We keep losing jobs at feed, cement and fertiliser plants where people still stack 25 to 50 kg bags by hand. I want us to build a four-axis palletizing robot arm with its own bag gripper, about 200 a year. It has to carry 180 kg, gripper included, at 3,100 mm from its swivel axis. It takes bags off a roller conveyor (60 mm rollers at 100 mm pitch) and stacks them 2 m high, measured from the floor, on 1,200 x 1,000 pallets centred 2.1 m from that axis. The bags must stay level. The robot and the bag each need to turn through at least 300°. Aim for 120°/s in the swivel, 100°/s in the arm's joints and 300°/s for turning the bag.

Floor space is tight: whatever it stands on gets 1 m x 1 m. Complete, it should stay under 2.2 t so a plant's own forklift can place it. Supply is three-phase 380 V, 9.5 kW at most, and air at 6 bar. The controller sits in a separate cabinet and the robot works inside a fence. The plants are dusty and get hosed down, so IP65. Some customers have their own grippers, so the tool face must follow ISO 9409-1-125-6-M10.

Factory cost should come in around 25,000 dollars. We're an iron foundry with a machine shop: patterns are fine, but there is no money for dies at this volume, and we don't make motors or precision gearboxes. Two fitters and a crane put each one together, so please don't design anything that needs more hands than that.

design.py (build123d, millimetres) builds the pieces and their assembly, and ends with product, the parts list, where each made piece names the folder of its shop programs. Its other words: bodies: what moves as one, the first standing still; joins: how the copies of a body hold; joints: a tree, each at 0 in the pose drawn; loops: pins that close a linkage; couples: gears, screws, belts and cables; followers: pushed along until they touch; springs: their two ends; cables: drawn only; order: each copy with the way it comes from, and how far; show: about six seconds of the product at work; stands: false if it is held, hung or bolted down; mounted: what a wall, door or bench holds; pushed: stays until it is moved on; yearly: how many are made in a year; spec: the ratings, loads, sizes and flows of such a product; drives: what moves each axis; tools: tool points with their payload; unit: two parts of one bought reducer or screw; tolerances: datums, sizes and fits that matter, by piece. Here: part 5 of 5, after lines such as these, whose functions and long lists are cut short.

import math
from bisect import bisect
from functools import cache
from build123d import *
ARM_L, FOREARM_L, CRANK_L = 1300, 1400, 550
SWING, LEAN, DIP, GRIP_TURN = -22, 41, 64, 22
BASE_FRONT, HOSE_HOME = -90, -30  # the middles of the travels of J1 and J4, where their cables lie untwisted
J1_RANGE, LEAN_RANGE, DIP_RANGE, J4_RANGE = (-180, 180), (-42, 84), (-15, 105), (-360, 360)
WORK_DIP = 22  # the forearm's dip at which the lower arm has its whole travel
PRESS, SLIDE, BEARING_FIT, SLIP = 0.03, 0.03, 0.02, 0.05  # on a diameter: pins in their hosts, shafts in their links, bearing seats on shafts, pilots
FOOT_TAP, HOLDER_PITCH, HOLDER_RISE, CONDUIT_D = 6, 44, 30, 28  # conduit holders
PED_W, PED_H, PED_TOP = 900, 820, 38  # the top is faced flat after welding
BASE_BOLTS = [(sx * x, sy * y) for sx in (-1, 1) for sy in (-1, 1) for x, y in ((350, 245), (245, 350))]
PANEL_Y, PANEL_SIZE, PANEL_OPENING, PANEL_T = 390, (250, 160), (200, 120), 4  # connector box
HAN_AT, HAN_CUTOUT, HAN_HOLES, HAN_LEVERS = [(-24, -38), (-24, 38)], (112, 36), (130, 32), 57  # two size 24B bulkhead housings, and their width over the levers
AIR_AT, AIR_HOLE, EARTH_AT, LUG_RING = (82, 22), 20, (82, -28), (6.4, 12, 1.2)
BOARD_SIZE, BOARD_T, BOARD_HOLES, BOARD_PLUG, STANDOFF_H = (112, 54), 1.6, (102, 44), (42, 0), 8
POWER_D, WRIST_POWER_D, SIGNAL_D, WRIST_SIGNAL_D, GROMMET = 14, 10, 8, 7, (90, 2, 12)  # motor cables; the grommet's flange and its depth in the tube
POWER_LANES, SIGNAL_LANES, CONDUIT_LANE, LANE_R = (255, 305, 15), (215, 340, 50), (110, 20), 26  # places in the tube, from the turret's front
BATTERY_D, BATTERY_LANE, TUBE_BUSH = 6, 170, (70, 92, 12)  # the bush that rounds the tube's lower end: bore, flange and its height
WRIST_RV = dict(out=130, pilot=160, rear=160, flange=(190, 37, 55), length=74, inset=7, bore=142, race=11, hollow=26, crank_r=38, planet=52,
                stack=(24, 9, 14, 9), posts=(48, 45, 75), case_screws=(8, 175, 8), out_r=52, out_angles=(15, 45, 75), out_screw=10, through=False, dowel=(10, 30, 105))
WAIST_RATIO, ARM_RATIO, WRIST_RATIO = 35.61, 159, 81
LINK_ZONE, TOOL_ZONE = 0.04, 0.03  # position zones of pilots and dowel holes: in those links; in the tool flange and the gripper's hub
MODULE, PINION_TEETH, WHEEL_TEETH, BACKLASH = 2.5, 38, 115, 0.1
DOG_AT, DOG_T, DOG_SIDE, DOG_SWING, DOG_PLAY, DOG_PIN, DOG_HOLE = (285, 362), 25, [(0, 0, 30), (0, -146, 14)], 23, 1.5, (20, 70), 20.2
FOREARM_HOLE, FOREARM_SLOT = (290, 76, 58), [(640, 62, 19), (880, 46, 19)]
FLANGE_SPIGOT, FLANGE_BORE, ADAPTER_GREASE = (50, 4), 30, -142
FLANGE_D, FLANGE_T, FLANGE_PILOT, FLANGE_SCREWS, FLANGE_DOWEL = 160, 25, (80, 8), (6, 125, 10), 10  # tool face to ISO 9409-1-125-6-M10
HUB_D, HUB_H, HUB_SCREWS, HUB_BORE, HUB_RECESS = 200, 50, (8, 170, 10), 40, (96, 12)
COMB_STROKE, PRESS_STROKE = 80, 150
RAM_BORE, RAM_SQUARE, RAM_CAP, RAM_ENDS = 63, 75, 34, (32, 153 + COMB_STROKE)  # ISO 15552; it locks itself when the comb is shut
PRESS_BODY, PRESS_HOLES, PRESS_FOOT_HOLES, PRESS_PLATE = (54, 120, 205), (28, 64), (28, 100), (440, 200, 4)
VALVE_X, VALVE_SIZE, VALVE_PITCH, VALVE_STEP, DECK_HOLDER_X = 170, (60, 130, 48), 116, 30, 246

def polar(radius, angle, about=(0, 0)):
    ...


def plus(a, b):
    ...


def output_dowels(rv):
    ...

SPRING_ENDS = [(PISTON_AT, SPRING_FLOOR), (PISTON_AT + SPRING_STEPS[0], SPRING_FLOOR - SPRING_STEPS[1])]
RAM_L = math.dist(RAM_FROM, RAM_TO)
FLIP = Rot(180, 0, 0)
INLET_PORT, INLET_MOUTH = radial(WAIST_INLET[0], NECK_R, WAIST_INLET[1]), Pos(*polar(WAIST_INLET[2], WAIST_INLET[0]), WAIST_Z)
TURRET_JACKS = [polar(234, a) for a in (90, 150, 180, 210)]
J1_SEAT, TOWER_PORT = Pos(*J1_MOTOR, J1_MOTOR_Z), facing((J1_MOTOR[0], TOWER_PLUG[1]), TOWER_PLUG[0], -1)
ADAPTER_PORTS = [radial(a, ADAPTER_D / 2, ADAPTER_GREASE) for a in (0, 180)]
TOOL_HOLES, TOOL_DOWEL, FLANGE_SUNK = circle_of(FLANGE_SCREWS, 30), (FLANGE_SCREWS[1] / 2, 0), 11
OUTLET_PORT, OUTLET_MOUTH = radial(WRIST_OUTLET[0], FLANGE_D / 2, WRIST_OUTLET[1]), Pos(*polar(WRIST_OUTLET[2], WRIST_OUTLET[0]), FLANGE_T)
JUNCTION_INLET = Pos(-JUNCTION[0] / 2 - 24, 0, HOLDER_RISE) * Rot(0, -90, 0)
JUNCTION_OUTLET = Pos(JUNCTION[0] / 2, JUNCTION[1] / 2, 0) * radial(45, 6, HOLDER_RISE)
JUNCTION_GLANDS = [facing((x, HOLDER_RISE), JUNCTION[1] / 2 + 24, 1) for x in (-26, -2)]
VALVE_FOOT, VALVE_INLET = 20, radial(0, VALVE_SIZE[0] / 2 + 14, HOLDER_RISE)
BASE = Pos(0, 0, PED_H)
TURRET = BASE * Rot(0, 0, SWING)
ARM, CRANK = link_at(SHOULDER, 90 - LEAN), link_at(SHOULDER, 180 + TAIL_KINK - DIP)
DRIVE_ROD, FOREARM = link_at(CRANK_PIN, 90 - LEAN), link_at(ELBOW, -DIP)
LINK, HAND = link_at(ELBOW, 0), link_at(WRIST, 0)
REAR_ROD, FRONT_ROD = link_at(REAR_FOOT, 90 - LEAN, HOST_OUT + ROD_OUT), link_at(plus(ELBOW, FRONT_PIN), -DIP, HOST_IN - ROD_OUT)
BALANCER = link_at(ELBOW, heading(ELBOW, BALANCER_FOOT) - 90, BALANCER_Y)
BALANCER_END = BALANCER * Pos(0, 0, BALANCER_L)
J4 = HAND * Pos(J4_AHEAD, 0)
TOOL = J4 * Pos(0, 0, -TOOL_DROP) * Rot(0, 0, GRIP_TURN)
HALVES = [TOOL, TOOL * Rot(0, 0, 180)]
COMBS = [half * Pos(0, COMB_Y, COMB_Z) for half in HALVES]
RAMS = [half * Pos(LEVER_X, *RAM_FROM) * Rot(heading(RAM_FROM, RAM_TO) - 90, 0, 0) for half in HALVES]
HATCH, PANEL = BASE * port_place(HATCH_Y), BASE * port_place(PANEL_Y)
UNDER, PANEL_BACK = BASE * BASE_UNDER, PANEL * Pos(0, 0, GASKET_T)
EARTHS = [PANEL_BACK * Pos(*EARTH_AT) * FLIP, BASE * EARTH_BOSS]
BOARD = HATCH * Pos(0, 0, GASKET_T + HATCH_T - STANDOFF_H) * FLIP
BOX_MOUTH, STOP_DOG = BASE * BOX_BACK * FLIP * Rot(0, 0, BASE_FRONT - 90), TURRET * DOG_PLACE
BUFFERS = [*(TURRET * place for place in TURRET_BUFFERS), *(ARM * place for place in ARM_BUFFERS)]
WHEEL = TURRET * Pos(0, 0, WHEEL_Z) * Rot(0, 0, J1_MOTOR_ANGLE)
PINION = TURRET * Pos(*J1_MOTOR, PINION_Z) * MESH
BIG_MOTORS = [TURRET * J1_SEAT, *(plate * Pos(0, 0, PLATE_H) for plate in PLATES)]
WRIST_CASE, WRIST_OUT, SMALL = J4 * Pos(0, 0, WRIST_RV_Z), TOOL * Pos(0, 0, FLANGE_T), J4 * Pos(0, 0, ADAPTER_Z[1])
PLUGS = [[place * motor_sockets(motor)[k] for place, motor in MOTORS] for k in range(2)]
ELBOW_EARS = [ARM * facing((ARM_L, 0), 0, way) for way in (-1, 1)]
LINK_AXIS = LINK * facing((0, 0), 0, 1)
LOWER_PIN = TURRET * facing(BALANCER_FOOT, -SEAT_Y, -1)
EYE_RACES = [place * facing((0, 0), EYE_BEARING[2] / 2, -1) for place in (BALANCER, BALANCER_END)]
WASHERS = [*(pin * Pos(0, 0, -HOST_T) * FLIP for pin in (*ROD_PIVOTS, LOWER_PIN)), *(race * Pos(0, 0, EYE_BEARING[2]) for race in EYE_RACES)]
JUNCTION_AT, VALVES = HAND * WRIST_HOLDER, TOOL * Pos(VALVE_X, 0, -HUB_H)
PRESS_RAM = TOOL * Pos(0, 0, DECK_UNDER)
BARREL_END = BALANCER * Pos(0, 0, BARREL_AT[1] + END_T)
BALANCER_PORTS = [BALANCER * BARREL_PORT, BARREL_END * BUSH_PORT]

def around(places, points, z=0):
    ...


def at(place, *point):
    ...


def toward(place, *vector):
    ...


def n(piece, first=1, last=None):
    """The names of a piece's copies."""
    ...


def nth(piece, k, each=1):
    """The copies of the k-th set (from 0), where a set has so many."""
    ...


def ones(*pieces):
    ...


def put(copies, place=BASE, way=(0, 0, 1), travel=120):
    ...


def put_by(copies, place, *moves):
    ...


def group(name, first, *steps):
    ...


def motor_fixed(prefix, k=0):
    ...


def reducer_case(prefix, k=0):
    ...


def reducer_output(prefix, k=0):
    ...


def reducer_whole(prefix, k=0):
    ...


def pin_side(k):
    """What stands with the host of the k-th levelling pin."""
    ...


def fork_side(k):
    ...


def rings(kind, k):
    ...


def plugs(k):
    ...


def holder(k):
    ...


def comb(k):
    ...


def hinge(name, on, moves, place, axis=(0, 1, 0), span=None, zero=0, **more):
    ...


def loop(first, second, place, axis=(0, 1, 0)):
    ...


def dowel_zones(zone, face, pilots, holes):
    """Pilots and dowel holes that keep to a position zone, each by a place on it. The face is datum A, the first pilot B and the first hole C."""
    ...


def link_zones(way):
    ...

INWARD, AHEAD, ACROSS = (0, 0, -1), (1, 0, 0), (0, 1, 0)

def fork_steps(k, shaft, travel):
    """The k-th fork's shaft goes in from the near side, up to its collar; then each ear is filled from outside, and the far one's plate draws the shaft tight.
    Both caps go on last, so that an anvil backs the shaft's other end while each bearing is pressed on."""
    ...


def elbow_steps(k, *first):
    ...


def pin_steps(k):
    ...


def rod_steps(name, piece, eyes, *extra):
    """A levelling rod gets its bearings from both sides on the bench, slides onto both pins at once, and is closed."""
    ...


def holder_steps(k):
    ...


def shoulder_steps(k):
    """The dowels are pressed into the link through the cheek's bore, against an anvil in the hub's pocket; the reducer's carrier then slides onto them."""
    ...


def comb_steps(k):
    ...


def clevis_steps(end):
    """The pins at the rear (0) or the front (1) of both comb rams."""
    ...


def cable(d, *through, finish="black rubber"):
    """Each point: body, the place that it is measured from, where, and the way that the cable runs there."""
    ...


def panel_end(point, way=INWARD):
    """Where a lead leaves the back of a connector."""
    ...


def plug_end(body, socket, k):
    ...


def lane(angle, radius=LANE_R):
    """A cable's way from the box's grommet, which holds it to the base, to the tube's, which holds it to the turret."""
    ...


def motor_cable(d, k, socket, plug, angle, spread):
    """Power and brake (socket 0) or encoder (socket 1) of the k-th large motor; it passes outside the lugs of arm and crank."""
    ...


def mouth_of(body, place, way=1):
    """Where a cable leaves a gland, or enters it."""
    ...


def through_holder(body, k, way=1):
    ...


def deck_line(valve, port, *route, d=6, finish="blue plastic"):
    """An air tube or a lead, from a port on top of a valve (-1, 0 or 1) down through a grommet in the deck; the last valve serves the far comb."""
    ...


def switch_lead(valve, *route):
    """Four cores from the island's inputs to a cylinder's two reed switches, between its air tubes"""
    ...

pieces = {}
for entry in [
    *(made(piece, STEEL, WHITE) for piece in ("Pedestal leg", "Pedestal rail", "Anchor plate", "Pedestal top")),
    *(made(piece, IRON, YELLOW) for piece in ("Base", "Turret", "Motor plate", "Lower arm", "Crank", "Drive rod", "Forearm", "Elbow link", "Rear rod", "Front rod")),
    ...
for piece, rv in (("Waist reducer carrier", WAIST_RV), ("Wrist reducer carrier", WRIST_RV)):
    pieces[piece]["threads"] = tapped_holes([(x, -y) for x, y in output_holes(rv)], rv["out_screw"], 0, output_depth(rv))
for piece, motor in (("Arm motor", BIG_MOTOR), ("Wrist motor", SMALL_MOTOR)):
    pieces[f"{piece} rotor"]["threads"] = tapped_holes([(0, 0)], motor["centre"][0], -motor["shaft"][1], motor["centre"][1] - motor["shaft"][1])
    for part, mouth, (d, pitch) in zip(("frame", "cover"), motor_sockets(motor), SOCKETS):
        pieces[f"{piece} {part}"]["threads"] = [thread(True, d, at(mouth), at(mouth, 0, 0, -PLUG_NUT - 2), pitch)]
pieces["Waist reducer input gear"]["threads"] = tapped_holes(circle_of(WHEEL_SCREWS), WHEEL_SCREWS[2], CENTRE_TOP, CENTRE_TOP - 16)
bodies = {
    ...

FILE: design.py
    "balancer rod": [*ones("Balancer rod", "Balancer piston", "Guide ring", "Piston screw", "Eye stud", "Balancer eye"), "Eye bearing outer-2"],
    "wrist": [*ones("Wrist", "Wrist adapter", "Wrist nipple", "Wrist plug", "Wrist O-ring", "Wrist case O-ring", "Junction box"), *plugs(3), *fork_side(2), *pin_side(3), *n("Holder screw", 13, 14),
              *n("Adapter screw", 1, 8), *reducer_case("Wrist reducer"), *n("Wrist case screw", 1, 8), *motor_fixed("Wrist motor"), *n("Wrist motor screw", 1, 4)],
    "J4 rotor": ones("Wrist motor rotor", "Wrist motor key", "Wrist reducer input gear", "Wrist gear screw"),
    "gripper": [*ones("Tool flange", "Gripper hub", "Gripper deck", "Press ram body", "Valve island"), *reducer_output("Wrist reducer"), "Port O-ring-2", "Wrist plug-2", *holder(5),
                *(c for piece, count in (("Flange screw", 9), ("Flange dowel", 3), ("Tool dowel", 2), ("Tool screw", 6), ("Deck screw", 8), ("Hub washer", 14),
                                         ("Gripper beam", 2), ("Beam plug", 4), ("Inner block screw", 4), ("Outer block screw", 4),
                                         ("Block nut", 8), ("Pillow block housing", 4), ("Ram lug", 2), ("Ram screw", 8), ("Valve screw", 2), ("Deck grommet", 2)) for c in n(piece, 1, count))],
    **{f"comb {k + 1}": comb(k) for k in range(2)},
    **{f"ram {k + 1} {part}": nth(f"Comb ram {part}", k) + nth("Clevis screw", 2 * k + j) + nth("Clevis nut", 2 * k + j) for k in range(2) for j, part in enumerate(("barrel", "rod"))},
    "press": [*ones("Press ram slide", "Press plate"), *n("Press plate screw", 1, 4)],
}

# Pedestal and balancer: MIG fillet welds. Screws are torqued and set with threadlocker, which also seals those that reach a grease room: as class 12.9 at the reducers,
# as class 8.8 elsewhere (the base's bolts to 110 kN). The bearing caps, the reducers' output faces and the cable tube's flange lie on liquid gasket
joins = [
    *([f"Pedestal rail-{k + 1}", f"Pedestal leg-{(k - j) % 4 + 1}", "weld"] for k in range(8) for j in (0, 1)),
    *([f"Anchor plate-{k + 1}", f"Pedestal rail-{(k + j) % 4 + 1}", "weld"] for k in range(4) for j in (0, 1)),
    *(["Pedestal top-1", rail, "weld"] for rail in n("Pedestal rail", 5, 8)),
    ["Balancer lug-1", "Balancer head-1", "weld"], ["Balancer head-1", "Balancer barrel-1", "weld"],
    *([copy, host, "press"] for copies, host in [
        (ones("Base dowel", "Diamond dowel"), "Pedestal top-1"), (n("Standoff", 1, 4), "Battery hatch-1"), (n("Wheel bearing outer"), "Waist wheel-1"),
        (ones("Tube seal", "Box grommet"), "Base-1"), (ones("Wheel bearing inner", "Tube grommet", "Tube bush"), "Cable tube-1"), (ones("Rod pin", "Balancer pin", "Dog pin"), "Turret-1"),
        *((nth("Arm dowel", k, 3), f"{link}-1") for k, link in enumerate(("Lower arm", "Crank"))), (n("Flange dowel", 1, 3), "Wrist reducer carrier-1"),
        *((nth("Fork seal", k, 2) + nth("Fork bearing outer", k, 2), f"{fork}-1") for k, fork in enumerate(("Crank", "Forearm", "Wrist"))),
        (n("Rod pin", 4), "Wrist-1"), (n("Elbow seal", 1, 2) + n("Elbow bearing outer", 1, 2), "Lower arm-1"), (n("Guide ring"), "Balancer piston-1"), (n("Shaft seal"), "Elbow cap-1"),
        (n("Sleeve seal"), "Elbow cap-2"), (n("Wiper"), "Balancer bush-1"), (n("Link seal") + n("Rod pin", 2, 3) + n("Fork bearing outer", 7, 8), "Elbow link-1"),
        *((nth("Rod seal", k, 2) + nth("Rod bearing outer", k, 4), f"{rod}-1") for k, rod in enumerate(("Rear rod", "Front rod"))),
        (n("Fork bearing inner", 1, 2), "Drive rod shaft-1"), (n("Fork bearing inner", 3, 4), "Drive rod shaft-2"), (n("Fork bearing inner", 5, 6), "Wrist shaft-1"),
        (n("Elbow bearing inner", 1, 2), "Elbow shaft-1"), (n("Eye bearing outer", 1), "Balancer lug-1"), (n("Eye bearing outer", 2), "Balancer eye-1"), (n("Balancer bush"), "Balancer cap-1"),
        (n("Tool dowel"), "Tool flange-1"), (n("Tool dowel", 2), "Gripper hub-1"), (n("Deck grommet", 1, 2), "Gripper deck-1"), (n("Beam plug", 1, 2), "Gripper beam-1"), (n("Beam plug", 3, 4), "Gripper beam-2"),
        *((nth("Cross pin", k, 3), f"Comb shaft-{k + 1}") for k in range(2))] for copy in copies),
]

# The controller also keeps to ARM_ANGLES, and J4 to half a turn each way while a hose runs to the tool; each axis stands here with its whole range
joints = [
    hinge("J1", "base", "turret", BASE, (0, 0, 1), J1_RANGE, SWING - BASE_FRONT),
    hinge("J2", "turret", "lower arm", ARM, span=LEAN_RANGE, zero=LEAN, after={"J3": WORK_DIP - DIP}),
    hinge("J3", "turret", "crank", CRANK, span=DIP_RANGE, zero=DIP),
    hinge("elbow", "lower arm", "forearm", FOREARM), hinge("crank pin", "crank", "drive rod", DRIVE_ROD),
    hinge("link pivot", "forearm", "elbow link", LINK), hinge("rear rod foot", "turret", "rear rod", REAR_ROD),
    hinge("wrist pivot", "forearm", "wrist", HAND), hinge("front rod head", "elbow link", "front rod", FRONT_ROD),
    hinge("J4", "wrist", "gripper", TOOL, (0, 0, 1), J4_RANGE, GRIP_TURN - HOSE_HOME),
    hinge("balancer head", "forearm", "balancer barrel", BALANCER),
    {"name": "balancer stroke", "type": "slide", "on": "balancer barrel", "moves": "balancer rod", "at": at(BARREL_END), "axis": toward(BALANCER)},
    hinge("stop dog", "turret", "stop dog", STOP_DOG, (0, 0, 1), (-DOG_SWING, DOG_SWING)),
    hinge("J1 wheel", "turret", "J1 wheel", WHEEL, (0, 0, 1)),
    *(hinge(f"J{k + 1} rotor", "turret", f"J{k + 1} rotor", BIG_MOTORS[k], (0, 0, 1)) for k in range(3)),
    hinge("J4 rotor", "wrist", "J4 rotor", SMALL, (0, 0, 1)),
    *(joint for k in range(2) for joint in (
        hinge(f"comb {k + 1}", "gripper", f"comb {k + 1}", COMBS[k], AHEAD), hinge(f"ram {k + 1} swing", "gripper", f"ram {k + 1} barrel", RAMS[k], AHEAD),
        {"name": f"ram {k + 1}", "type": "slide", "on": f"ram {k + 1} barrel", "moves": f"ram {k + 1} rod", "at": at(RAMS[k], 0, 0, 200), "axis": toward(RAMS[k]), "range": [0, COMB_STROKE]})),
    {"name": "press", "type": "slide", "on": "gripper", "moves": "press", "at": at(PRESS_RAM, 0, 0, -PRESS_BODY[2]), "axis": toward(PRESS_RAM, *INWARD), "range": [0, PRESS_STROKE]},
]

order = [
    {"put": n("Pedestal leg", 1, 4)}, *(put(n("Pedestal rail", k), travel=PED_H) for k in range(1, 5)), put(n("Anchor plate", 1, 4), travel=PED_H),
    *(put(n("Pedestal rail", k)) for k in range(5, 9)), put(n("Levelling screw", 1, 4)), put(n("Pedestal top")), put(ones("Base dowel", "Diamond dowel")),
    group("waist gear", reducer_whole("Waist reducer") + n("Waist reducer input gear") + rings("Centre", 0), put(n("Waist case O-ring")),
          put(n("Waist wheel")), put(n("Wheel screw", 1, 6)), put(ones("Wheel bearing inner", "Wheel bearing outer"))),
    group("turret", n("Turret"), put(["@waist gear"], way=INWARD, travel=250), put(n("Waist case screw", 1, 16), way=INWARD),
          put(n("Cable tube"), travel=850), put(n("Tube screw", 1, 4), travel=600), put(n("Tube grommet"), travel=600),
          put(n("Waist plug", 1, 2) + n("Skirt plug", 1, len(TURRET_JACKS))), put(n("Waist plug", 3), TURRET * TOWER_PORT), *(put(nth("Buffer", k), BUFFERS[k]) for k in range(4)),
          put(n("Stop dog"), way=INWARD), put(n("Dog pin"), STOP_DOG, travel=160), *pin_steps(0), put(n("Balancer pin"), LOWER_PIN), put(n("End washer", 5), WASHERS[4]), put(n("Pin screw", 5), WASHERS[4])),
    group("waist", n("Base"), put(n("Lifting eye", 1, 4)), put(n("Waist nipple"), BASE * INLET_PORT), put(ones("Tube seal", "Carrier O-ring", "Port O-ring")), put(["@turret"], travel=300),
          put(n("Waist output screw", 1, 12) + n("Tube bush"), way=INWARD, travel=300), put(ones("Box grommet") + n("Earth lug", 2), PANEL, travel=160), put(n("Earth screw", 2), PANEL, travel=160),
          *(put(copies, UNDER, travel=260) for copies in (n("Base gasket"), n("Gasket spacer", 9, 16), n("Base cover"), n("Cover screw", 9, 16)))),
    put(["@waist"]),
    *(put_by([f"{piece}-{k + 1}" for k, (_, y) in enumerate(BASE_BOLTS) if way * y > 0], BASE, (0, 0, 90), (0, way * 500, 0)) for piece in ("Base washer", "Base bolt") for way in (-1, 1)),

    group("J1 motor", motor_fixed("Arm motor") + n("Arm motor rotor"), put(n("Arm motor key"), PINION, AHEAD, 30), put(n("Waist pinion"), way=INWARD),
          put(n("Pinion retainer"), way=INWARD), put(n("Retainer screw"), way=INWARD), put(n("Pinion set screw"), PINION, AHEAD, 30)),
    put(n("Motor O-ring")), put(["@J1 motor"], travel=150), put(n("Motor screw", 1, 4), travel=300), put(plugs(0), PLUGS[0][0], travel=30),
    put(n("Lower arm"), ARM, AHEAD, 500), *shoulder_steps(0), *(put(nth("Buffer", k), BUFFERS[k], travel=40) for k in (4, 5)),
    put(n("Crank"), CRANK, AHEAD, 500), *shoulder_steps(1),
    put(n("Forearm"), ARM, AHEAD, 400), put(n("Elbow shaft"), ELBOW_EARS[0], travel=450), *elbow_steps(0), *elbow_steps(1, n("Elbow sleeve")), put(n("Link sleeve"), LINK_AXIS, travel=140),
    put(n("Drive rod"), DRIVE_ROD, (0, 0, 1), 300), *(step for k in range(2) for step in fork_steps(k, nth("Drive rod shaft", k), 180)),
    group("elbow link", n("Elbow link"), *(put(copies, LINK_AXIS, (0, 0, way)) for copies, way in ((rings("Fork", 6), -1), (n("Link seal"), -1), (n("Link spacer"), 1), (rings("Fork", 7), 1))),
          *pin_steps(1), *pin_steps(2), *holder_steps(2)),
    *holder_steps(3), *holder_steps(4), put(["@elbow link"], LINK_AXIS, travel=200), *(put(copies, LINK_AXIS) for copies in (n("Link nut"), n("Fork cap", 7), nth("Fork cap screw", 6, 6))),
    group("J4 motor", motor_fixed("Wrist motor") + n("Wrist motor rotor"), put(n("Wrist motor key"), SMALL, AHEAD, 30),
          put(n("Wrist reducer input gear"), way=INWARD), put(n("Wrist gear screw"), way=INWARD)),
    group("wrist gear", reducer_whole("Wrist reducer"), put(n("Wrist case O-ring")), put(n("Flange dowel", 1, 3), way=INWARD)),
    group("flange", n("Tool flange"), put(n("Port O-ring", 2)), put(n("Wrist plug", 2), TOOL * OUTLET_PORT), put(n("Tool dowel"), way=INWARD)),
    group("wrist", n("Wrist"), *pin_steps(3), put(n("Wrist adapter"), way=INWARD), put(n("Adapter screw", 1, 8), way=INWARD), put(["@wrist gear"], way=INWARD),
          put(n("Wrist case screw", 1, 8), way=INWARD), put(n("Wrist O-ring")), put(["@J4 motor"], travel=500), put(n("Wrist motor screw", 1, 4), travel=450),
          put(n("Wrist nipple"), J4 * ADAPTER_PORTS[0]), put(n("Wrist plug"), J4 * ADAPTER_PORTS[1]), put(["@flange"], way=INWARD), put(n("Flange screw", 1, 9), way=INWARD),
          put(n("Junction box"), JUNCTION_AT), put(n("Holder screw", 13, 14), JUNCTION_AT), put(plugs(3), PLUGS[0][3], travel=30)),
    put(["@wrist"], HAND, AHEAD, 200), *fork_steps(2, n("Wrist shaft"), 240),
    *rod_steps("rear rod", "Rear rod", (0, 1), *holder_steps(0), *holder_steps(1)), *rod_steps("front rod", "Front rod", (2, 3)),
    group("barrel", n("Balancer head"), put(n("Balancer lug"), BALANCER, INWARD), put(n("Balancer barrel"), BALANCER), put(rings("Eye", 0), EYE_RACES[0]),
          put(n("Balancer nipple"), BALANCER_PORTS[0])),
    group("spring pack", n("Balancer piston"), put(n("Balancer rod"), BALANCER), put(n("Piston screw"), BALANCER, INWARD), put(n("Guide ring"), BALANCER, INWARD),
          *(put(n(piece), BALANCER, travel=800) for piece in ("Inner spring", "Spring sleeve", "Outer spring"))),
    group("barrel cap", n("Balancer cap"), put(n("Balancer bush"), BALANCER), put(n("Wiper"), BALANCER), put(n("Balancer nipple", 2), BALANCER_PORTS[1])),
    group("balancer", ["@barrel"], put(["@spring pack"], BALANCER, travel=700), put(["@barrel cap"], BALANCER, travel=260), put(n("Barrel screw", 1, 12), BALANCER),
          put(n("Eye stud"), BALANCER), put(n("Balancer eye"), BALANCER), put(rings("Eye", 1), EYE_RACES[1])),
    put(["@balancer"], EYE_RACES[0]), put(n("End washer", 6, 7), EYE_RACES[0]), put(n("Pin screw", 6, 7), EYE_RACES[0]),
    group("battery hatch", n("Battery hatch"), put(n("Standoff", 1, 4), HATCH), put(n("Battery board"), BOARD), put(n("Board screw", 1, 4), BOARD)),
    put(n("Hatch gasket"), HATCH), put(n("Gasket spacer", 1, 4), HATCH), put(["@battery hatch"], HATCH), put(n("Cover screw", 1, 4), HATCH),
    group("connector plate", n("Connector plate"), put(ones("Power connector", "Signal connector", "Air inlet", "Earth screw"), PANEL), put(n("Connector screw", 1, 8), PANEL),
          put(ones("Air inlet nut", "Earth lug"), PANEL, INWARD), put(n("Earth nut"), PANEL, INWARD)),
    put(n("Panel gasket"), PANEL), put(n("Gasket spacer", 5, 8), PANEL), put(["@connector plate"], PANEL), put(n("Cover screw", 5, 8), PANEL),
    group("hub", n("Gripper hub"), put(n("Tool dowel", 2), way=INWARD)), *(put(copies, way=INWARD) for copies in (["@hub"], n("Hub washer", 1, 6), n("Tool screw", 1, 6))), *comb_steps(0), *comb_steps(1),
    group("gripper", n("Gripper deck"), put(n("Ram lug", 1, 2), way=INWARD), put(ones("Press ram body", "Press ram slide"), way=INWARD), put(n("Ram screw", 1, 8)), put(n("Valve island") + n("Deck grommet", 1, 2)),
          put(n("Valve screw", 1, 2)), *holder_steps(5), *(put(nth("Comb ram barrel", k) + nth("Comb ram rod", k), way=INWARD, travel=300) for k in range(2)), *clevis_steps(0),
          put(n("Gripper beam", 1, 2), way=INWARD), put(["Beam plug-1", "Beam plug-3"], TOOL, (0, -1, 0)), put(["Beam plug-2", "Beam plug-4"], TOOL, ACROSS),
          *(put_by([f"@comb {k + 1}"], half, (0, 0, -5), (0, 400, 0)) for k, half in enumerate(HALVES)), put(n("Inner block screw", 1, 4) + n("Outer block screw", 1, 4)),
          *(put_by(nth("Block nut", k, 4), TOOL, (0, 0, -70), (way * 250, 0, 0)) for k, way in enumerate((-1, 1))), *clevis_steps(1)),
    put(["@gripper"], way=INWARD), *(put(copies, way=INWARD, travel=60) for copies in (n("Hub washer", 7, 14), n("Deck screw", 1, 8))),
    put(n("Press plate"), TOOL, AHEAD, 600), put(n("Press plate screw", 1, 4), way=INWARD, travel=40),
]

# The controller stands in a cabinet of its own; the cables end at the base's two connectors.
# Rails: drives, 3 x 380 V, 21 A rated and 63 A peak for each of J1 to J3 (4 x 4 mm2), 6.7 A and 20 A for J4 (4 x 1.5 mm2); brakes, 24 V 1.3 A each (0.7 A on J4) from the cabinet's
# brake relays; encoders, 5 V 0.2 A each from their drives, and 3.6 V from the battery board; gripper, 24 V 0.6 A from the cabinet's I/O; air, 0.6 MPa.
# J1, J2, J3: drive and brake relay by the power connector and a 14 mm cable to the motor's large plug; encoder by the signal connector and an 8 mm cable to its small plug.
# J4's power, brake and encoder, the three valves, the six reed switches and the air enter the conduit in the base's sealed box, run along the rear rod and through the forearm,
# and part in the junction box on the wrist. The holders' ribs lock in the conduit's corrugations, and keep it off the forearm's cast edges.
# A 4 mm lead joins each cylinder's two reed switches to the valve island.
# A bow of conduit on each side of the elbow link's holder gives the slack for the whole travels of J2 and J3
# Earth: from the power connector to the connector plate and the base, and by a core of its cable to each motor's frame. Each rail has its fuse or breaker in the cabinet.
# Each drive in the cabinet watches its motor's current and trips on overload; the cabinet isn't part of the arm.
# The stop buttons and the gate switch work the cabinet's safety relay, which takes the torque off all four drives and lets the brakes close.
# The linkage has no guards of its own: the robot works inside a fence.
POWER_PINS, SIGNAL_PINS = ([plus(centre, (17 * (k - 2.5), 0)) for k in range(6)] for centre in HAN_AT)
CONDUIT_MOUTH = BOX_MOUTH * Pos(*polar(CONDUIT_LANE[1], CONDUIT_LANE[0]), -GROMMET[1])
cables = [
    *(motor_cable(POWER_D, k, 0, POWER_PINS[pin], POWER_LANES[k], spread) for k, (pin, spread) in enumerate(((3, (-20, -8)), (2, (14, -14)), (0, (10, -8))))),
    *(motor_cable(SIGNAL_D, k, 1, SIGNAL_PINS[pin], SIGNAL_LANES[k], spread) for k, (pin, spread) in enumerate(((4, (-12, 16)), (0, (14, 12)), (1, (-12, 14))))),
    *(cable(d, panel_end(pins), ("base", CONDUIT_MOUTH, point, (0, 0, 1)), finish=finish) for d, pins, point, finish in (
        (WRIST_POWER_D, POWER_PINS[4], (5, 0, 0), "black rubber"), (WRIST_SIGNAL_D, SIGNAL_PINS[2], (0, 7, 0), "black rubber"),
        (WRIST_SIGNAL_D, SIGNAL_PINS[3], (0, -7, 0), "black rubber"), (10, AIR_AT, (-5, 0, 0), "blue plastic"))),
    cable(CONDUIT_D, *lane(*CONDUIT_LANE), ("turret", TURRET, (-10, 92, 572), (-0.1, 1, 0)), ("turret", TURRET, (-95, 166, 592), (-1, 0.25, 0.4)),
          ("turret", TURRET, (-190, 215, 720), (-0.3, 0.4, 1)), ("rear rod", REAR_ROD, (20, 0, 96), (1, 0, 0.1)), through_holder("rear rod", 0), through_holder("rear rod", 1),
          ("rear rod", REAR_ROD, (1070, 8, 172), (1, 0, 0.85)), ("elbow link", LINK, (-600, 200, 290), (1, -0.6, 0.3)), through_holder("elbow link", 2),
          ("elbow link", LINK, (100, 125, 272), (1, -0.15, -0.7)), through_holder("forearm", 4),
          ("forearm", FOREARM, (FOREARM_HOLE[0], 56, FOREARM_HOLE[1]), (0.7, -1, -0.1)), ("forearm", FOREARM, (480, -10, 110), (1, 0, 0)), ("forearm", FOREARM, (700, -26, 58), (1, -0.25, -0.07)),
          ("forearm", FOREARM, (860, -72, 47), (1, -0.25, -0.07)), through_holder("forearm", 3), ("forearm", FOREARM, (1290, -150, -95), (1, -0.1, -0.2)),
          mouth_of("wrist", JUNCTION_AT * JUNCTION_INLET, -1)),
    cable(WRIST_POWER_D, mouth_of("wrist", JUNCTION_AT * JUNCTION_GLANDS[0]), ("wrist", HAND, (150, -175, 45), (0.6, 0, 1)), plug_end("wrist", 0, 3)),
    cable(SIGNAL_D, mouth_of("wrist", JUNCTION_AT * JUNCTION_GLANDS[1]), ("wrist", HAND, (200, -180, 75), (0.5, 0, 1)), plug_end("wrist", 1, 3)),
    cable(CONDUIT_D, mouth_of("wrist", JUNCTION_AT * JUNCTION_OUTLET), ("wrist", HAND, (258, -150, 80), (0.15, 0, 1)), ("wrist", HAND, (390, -130, 205), (1, 0.1, 0)),
          ("wrist", HAND, (585, -30, -20), (0.1, 0.6, -1)), ("gripper", TOOL, (DECK_HOLDER_X + 130, -25, 60), (-0.4, 0.5, -1)), through_holder("gripper", 5, -1), mouth_of("gripper", VALVES * VALVE_INLET, -1)),
    *(deck_line(way, port, (f"ram {k + 1} barrel", RAMS[k], (RAM_SQUARE / 2, 0, z), (-1, 0, 0)))
      for k, way in enumerate((-1, 1)) for port, z in ((-12, RAM_ENDS[0] + RAM_CAP / 2), (12, RAM_ENDS[1] - RAM_CAP / 2))),
    *(deck_line(0, port, ("gripper", PRESS_RAM, (185, -40, z - 30), (-0.5, 1, 0)), ("gripper", PRESS_RAM, (PRESS_BODY[0] / 2, 0, z), (-1, 0, 0))) for port, z in ((-12, -20), (12, -175))),
    *(switch_lead(way, (f"ram {k + 1} barrel", RAMS[k], ((RAM_SQUARE - 5) / 2, 0, sum(RAM_ENDS) / 2), (-1, 0, 0))) for k, way in enumerate((-1, 1))),
    switch_lead(0, ("gripper", PRESS_RAM, (185, -40, -65), (-0.5, 1, 0)), ("gripper", PRESS_RAM, (PRESS_BODY[0] / 2, 0, -40), (-1, 0, 0))),
    cable(4, panel_end(POWER_PINS[5]), ("base", PANEL_BACK, (50, -33, -42), AHEAD), ("base", EARTHS[0], (-6, 0, 3), (0.5, 0, -1)), finish="green plastic"),
    cable(4, ("base", EARTHS[0], (6, 0, 3), (0, 0, 1)), ("base", EARTHS[1], (7, 0, 3), INWARD), finish="green plastic"),
    cable(BATTERY_D, panel_end(SIGNAL_PINS[5]), *lane(BATTERY_LANE)[:4], ("base", BASE, (120, -215, 125), (-1, -0.5, 0)), ("base", BOARD, (*BOARD_PLUG, BOARD_T + 6), INWARD)),
]

product = {
    "name": "Four-axis bag palletizing robot",
    "yearly": 200,
    "pieces": pieces,
    "bodies": bodies,
    "joins": joins,
    "joints": joints,
    "loops": [loop("drive rod", "forearm", DRIVE_ROD * Pos(ARM_L, 0)), loop("rear rod", "elbow link", REAR_ROD * Pos(ARM_L, 0)), loop("front rod", "wrist", FRONT_ROD * Pos(FOREARM_L, 0)),
              loop("balancer rod", "turret", BALANCER_END), *(loop(f"ram {k + 1} rod", f"comb {k + 1}", RAMS[k] * Pos(0, 0, RAM_L), AHEAD) for k in range(2))],
    "couples": [
        {"follows": "J1 wheel", "drive": "J1", "ratio": WAIST_RATIO, "between": ones("Waist reducer input gear", "Waist reducer crankshaft"), "unit": True},
        {"follows": "J1 rotor", "drive": "J1 wheel", "ratio": -WHEEL_TEETH / PINION_TEETH, "between": ones("Waist pinion", "Waist wheel")},
        *({"follows": f"J{k + 2} rotor", "drive": f"J{k + 2}", "ratio": way * ARM_RATIO, "between": [f"Arm reducer input gear-{k + 1}", f"Arm reducer crankshaft-{3 * k + 1}"], "unit": True}
          for k, way in enumerate((-1, 1))),
        {"follows": "J4 rotor", "drive": "J4", "ratio": WRIST_RATIO, "between": ones("Wrist reducer input gear", "Wrist reducer crankshaft"), "unit": True}],
    "followers": [{"joint": "stop dog", "between": ones("Stop dog", "Base"), "pushed": True}],
    # Rated torque: the motor's, times the ratio, times 0.85, or the reducer's own rating where that is lower. With 180 kg, the gripper included, anywhere in the working range, weight asks
    # 3,200 Nm of J3 and 7,500 Nm of J2, of which the balancer leaves 4,050. The controller scales J1 to the load: with 180 kg beyond 2.3 m it allows 100 degrees a second
    # and 70 a second squared, which keeps the reducer within its rated torque over a cycle and its bearing under the 20,580 Nm that it may bear.
    # A comb's ram holds 219 Nm at 0.6 MPa and its lock 260 Nm more; the press, at 0.2 MPa, and a 50 kg bag ask 33 Nm at rest and 280 Nm in the fastest swing.
    "drives": [
        *({"joint": f"J{k + 1}", "by": nth("Arm motor stator", k) + nth("Arm motor rotor", k), "rated": rated, "peak": peak, "speed": speed, "brake": True}
          for k, (rated, peak, speed) in enumerate(((3136, 7840, 132), (4700, 12250, 119), (4700, 12250, 119)))),
        {"joint": "J4", "by": ones("Wrist motor stator", "Wrist motor rotor"), "rated": 530, "peak": 1590, "speed": 346, "brake": True},
        *({"joint": f"ram {k + 1}", "by": nth("Comb ram barrel", k) + nth("Comb ram rod", k), "rated": 1680, "peak": 1870, "speed": 300} for k in range(2)),
        {"joint": "press", "by": ones("Press ram body", "Press ram slide"), "rated": 210, "peak": 250, "speed": 300}],
    "tools": [{"on": "Tool flange-1", "at": at(TOOL), "payload_kg": 180}],
    "springs": [{"copy": f"{piece}-1", "from": ["balancer rod", at(BALANCER, 0, 0, start)], "to": ["balancer barrel", at(BALANCER, 0, 0, end)]}
                for piece, (start, end) in zip(("Outer spring", "Inner spring"), SPRING_ENDS)],
    "cables": cables,
    "order": order,
    "tolerances": {
        "Lower arm": link_zones(-1), "Crank": link_zones(1),
        "Tool flange": dowel_zones(TOOL_ZONE, Pos(0, FLANGE_D / 2 - 5), [Pos(0, 0, FLANGE_PILOT[1] / 2), Pos((FLANGE_SPIGOT[0] - SLIP) / 2, 0, FLANGE_T + FLANGE_SPIGOT[1] / 2)],
                                   around([FLIP], [TOOL_DOWEL, *output_dowels(WRIST_RV)], -FLANGE_T / 2)),
        "Gripper hub": dowel_zones(TOOL_ZONE, Pos(0, FLANGE_D / 2 - 5), [Pos((FLANGE_PILOT[0] - SLIP) / 2, 0, FLANGE_PILOT[1] / 2)], [Pos(*TOOL_DOWEL, -HUB_H / 2)])},
    "show": [{"move": {"J2": -30, "J3": -30}, "seconds": 0.7}, {"move": {"J1": -68, "J2": -10, "J3": -28, "J4": 68, "ram 1": COMB_STROKE, "ram 2": COMB_STROKE}, "seconds": 1.2},
             {"move": {"J2": 2, "J3": -14}, "seconds": 0.5}, {"move": {"ram 1": 0, "ram 2": 0, "press": 80}, "seconds": 0.5},
             {"move": {"J2": -22, "J3": -52}, "seconds": 0.7}, {"move": {"J1": 25, "J2": 14, "J3": -35, "J4": -115}, "seconds": 1.6},
             {"move": {"J2": 20, "J3": -4}, "seconds": 0.6}, {"move": {"ram 1": COMB_STROKE, "ram 2": COMB_STROKE, "press": 0}, "seconds": 0.4},
             {"move": {"J1": 0, "J2": 0, "J3": 0, "J4": 0, "ram 1": 0, "ram 2": 0}, "seconds": 0.8}],
    "stands": False,
    "mounted": n("Anchor plate", 1, 4),
    "spec": {"grams": 1695000, "volts": 380, "watts": 9500, "ip": 65, "mates": [["Tool flange-1", "PCD 125"]],
             "work": [{"drive": f"ram {k + 1}", "by": "fluid", "out": f"comb {k + 1}", "travel": 40, "newtons": 33000, "rated": 1680} for k in range(2)],
             "flows": [{"of": "air", "bar": 6, "in": at(PANEL_BACK, *AIR_AT, PANEL_T + 20), "out": at(PANEL_BACK, *AIR_AT, PANEL_T - 20), "bore": 8}]},
}
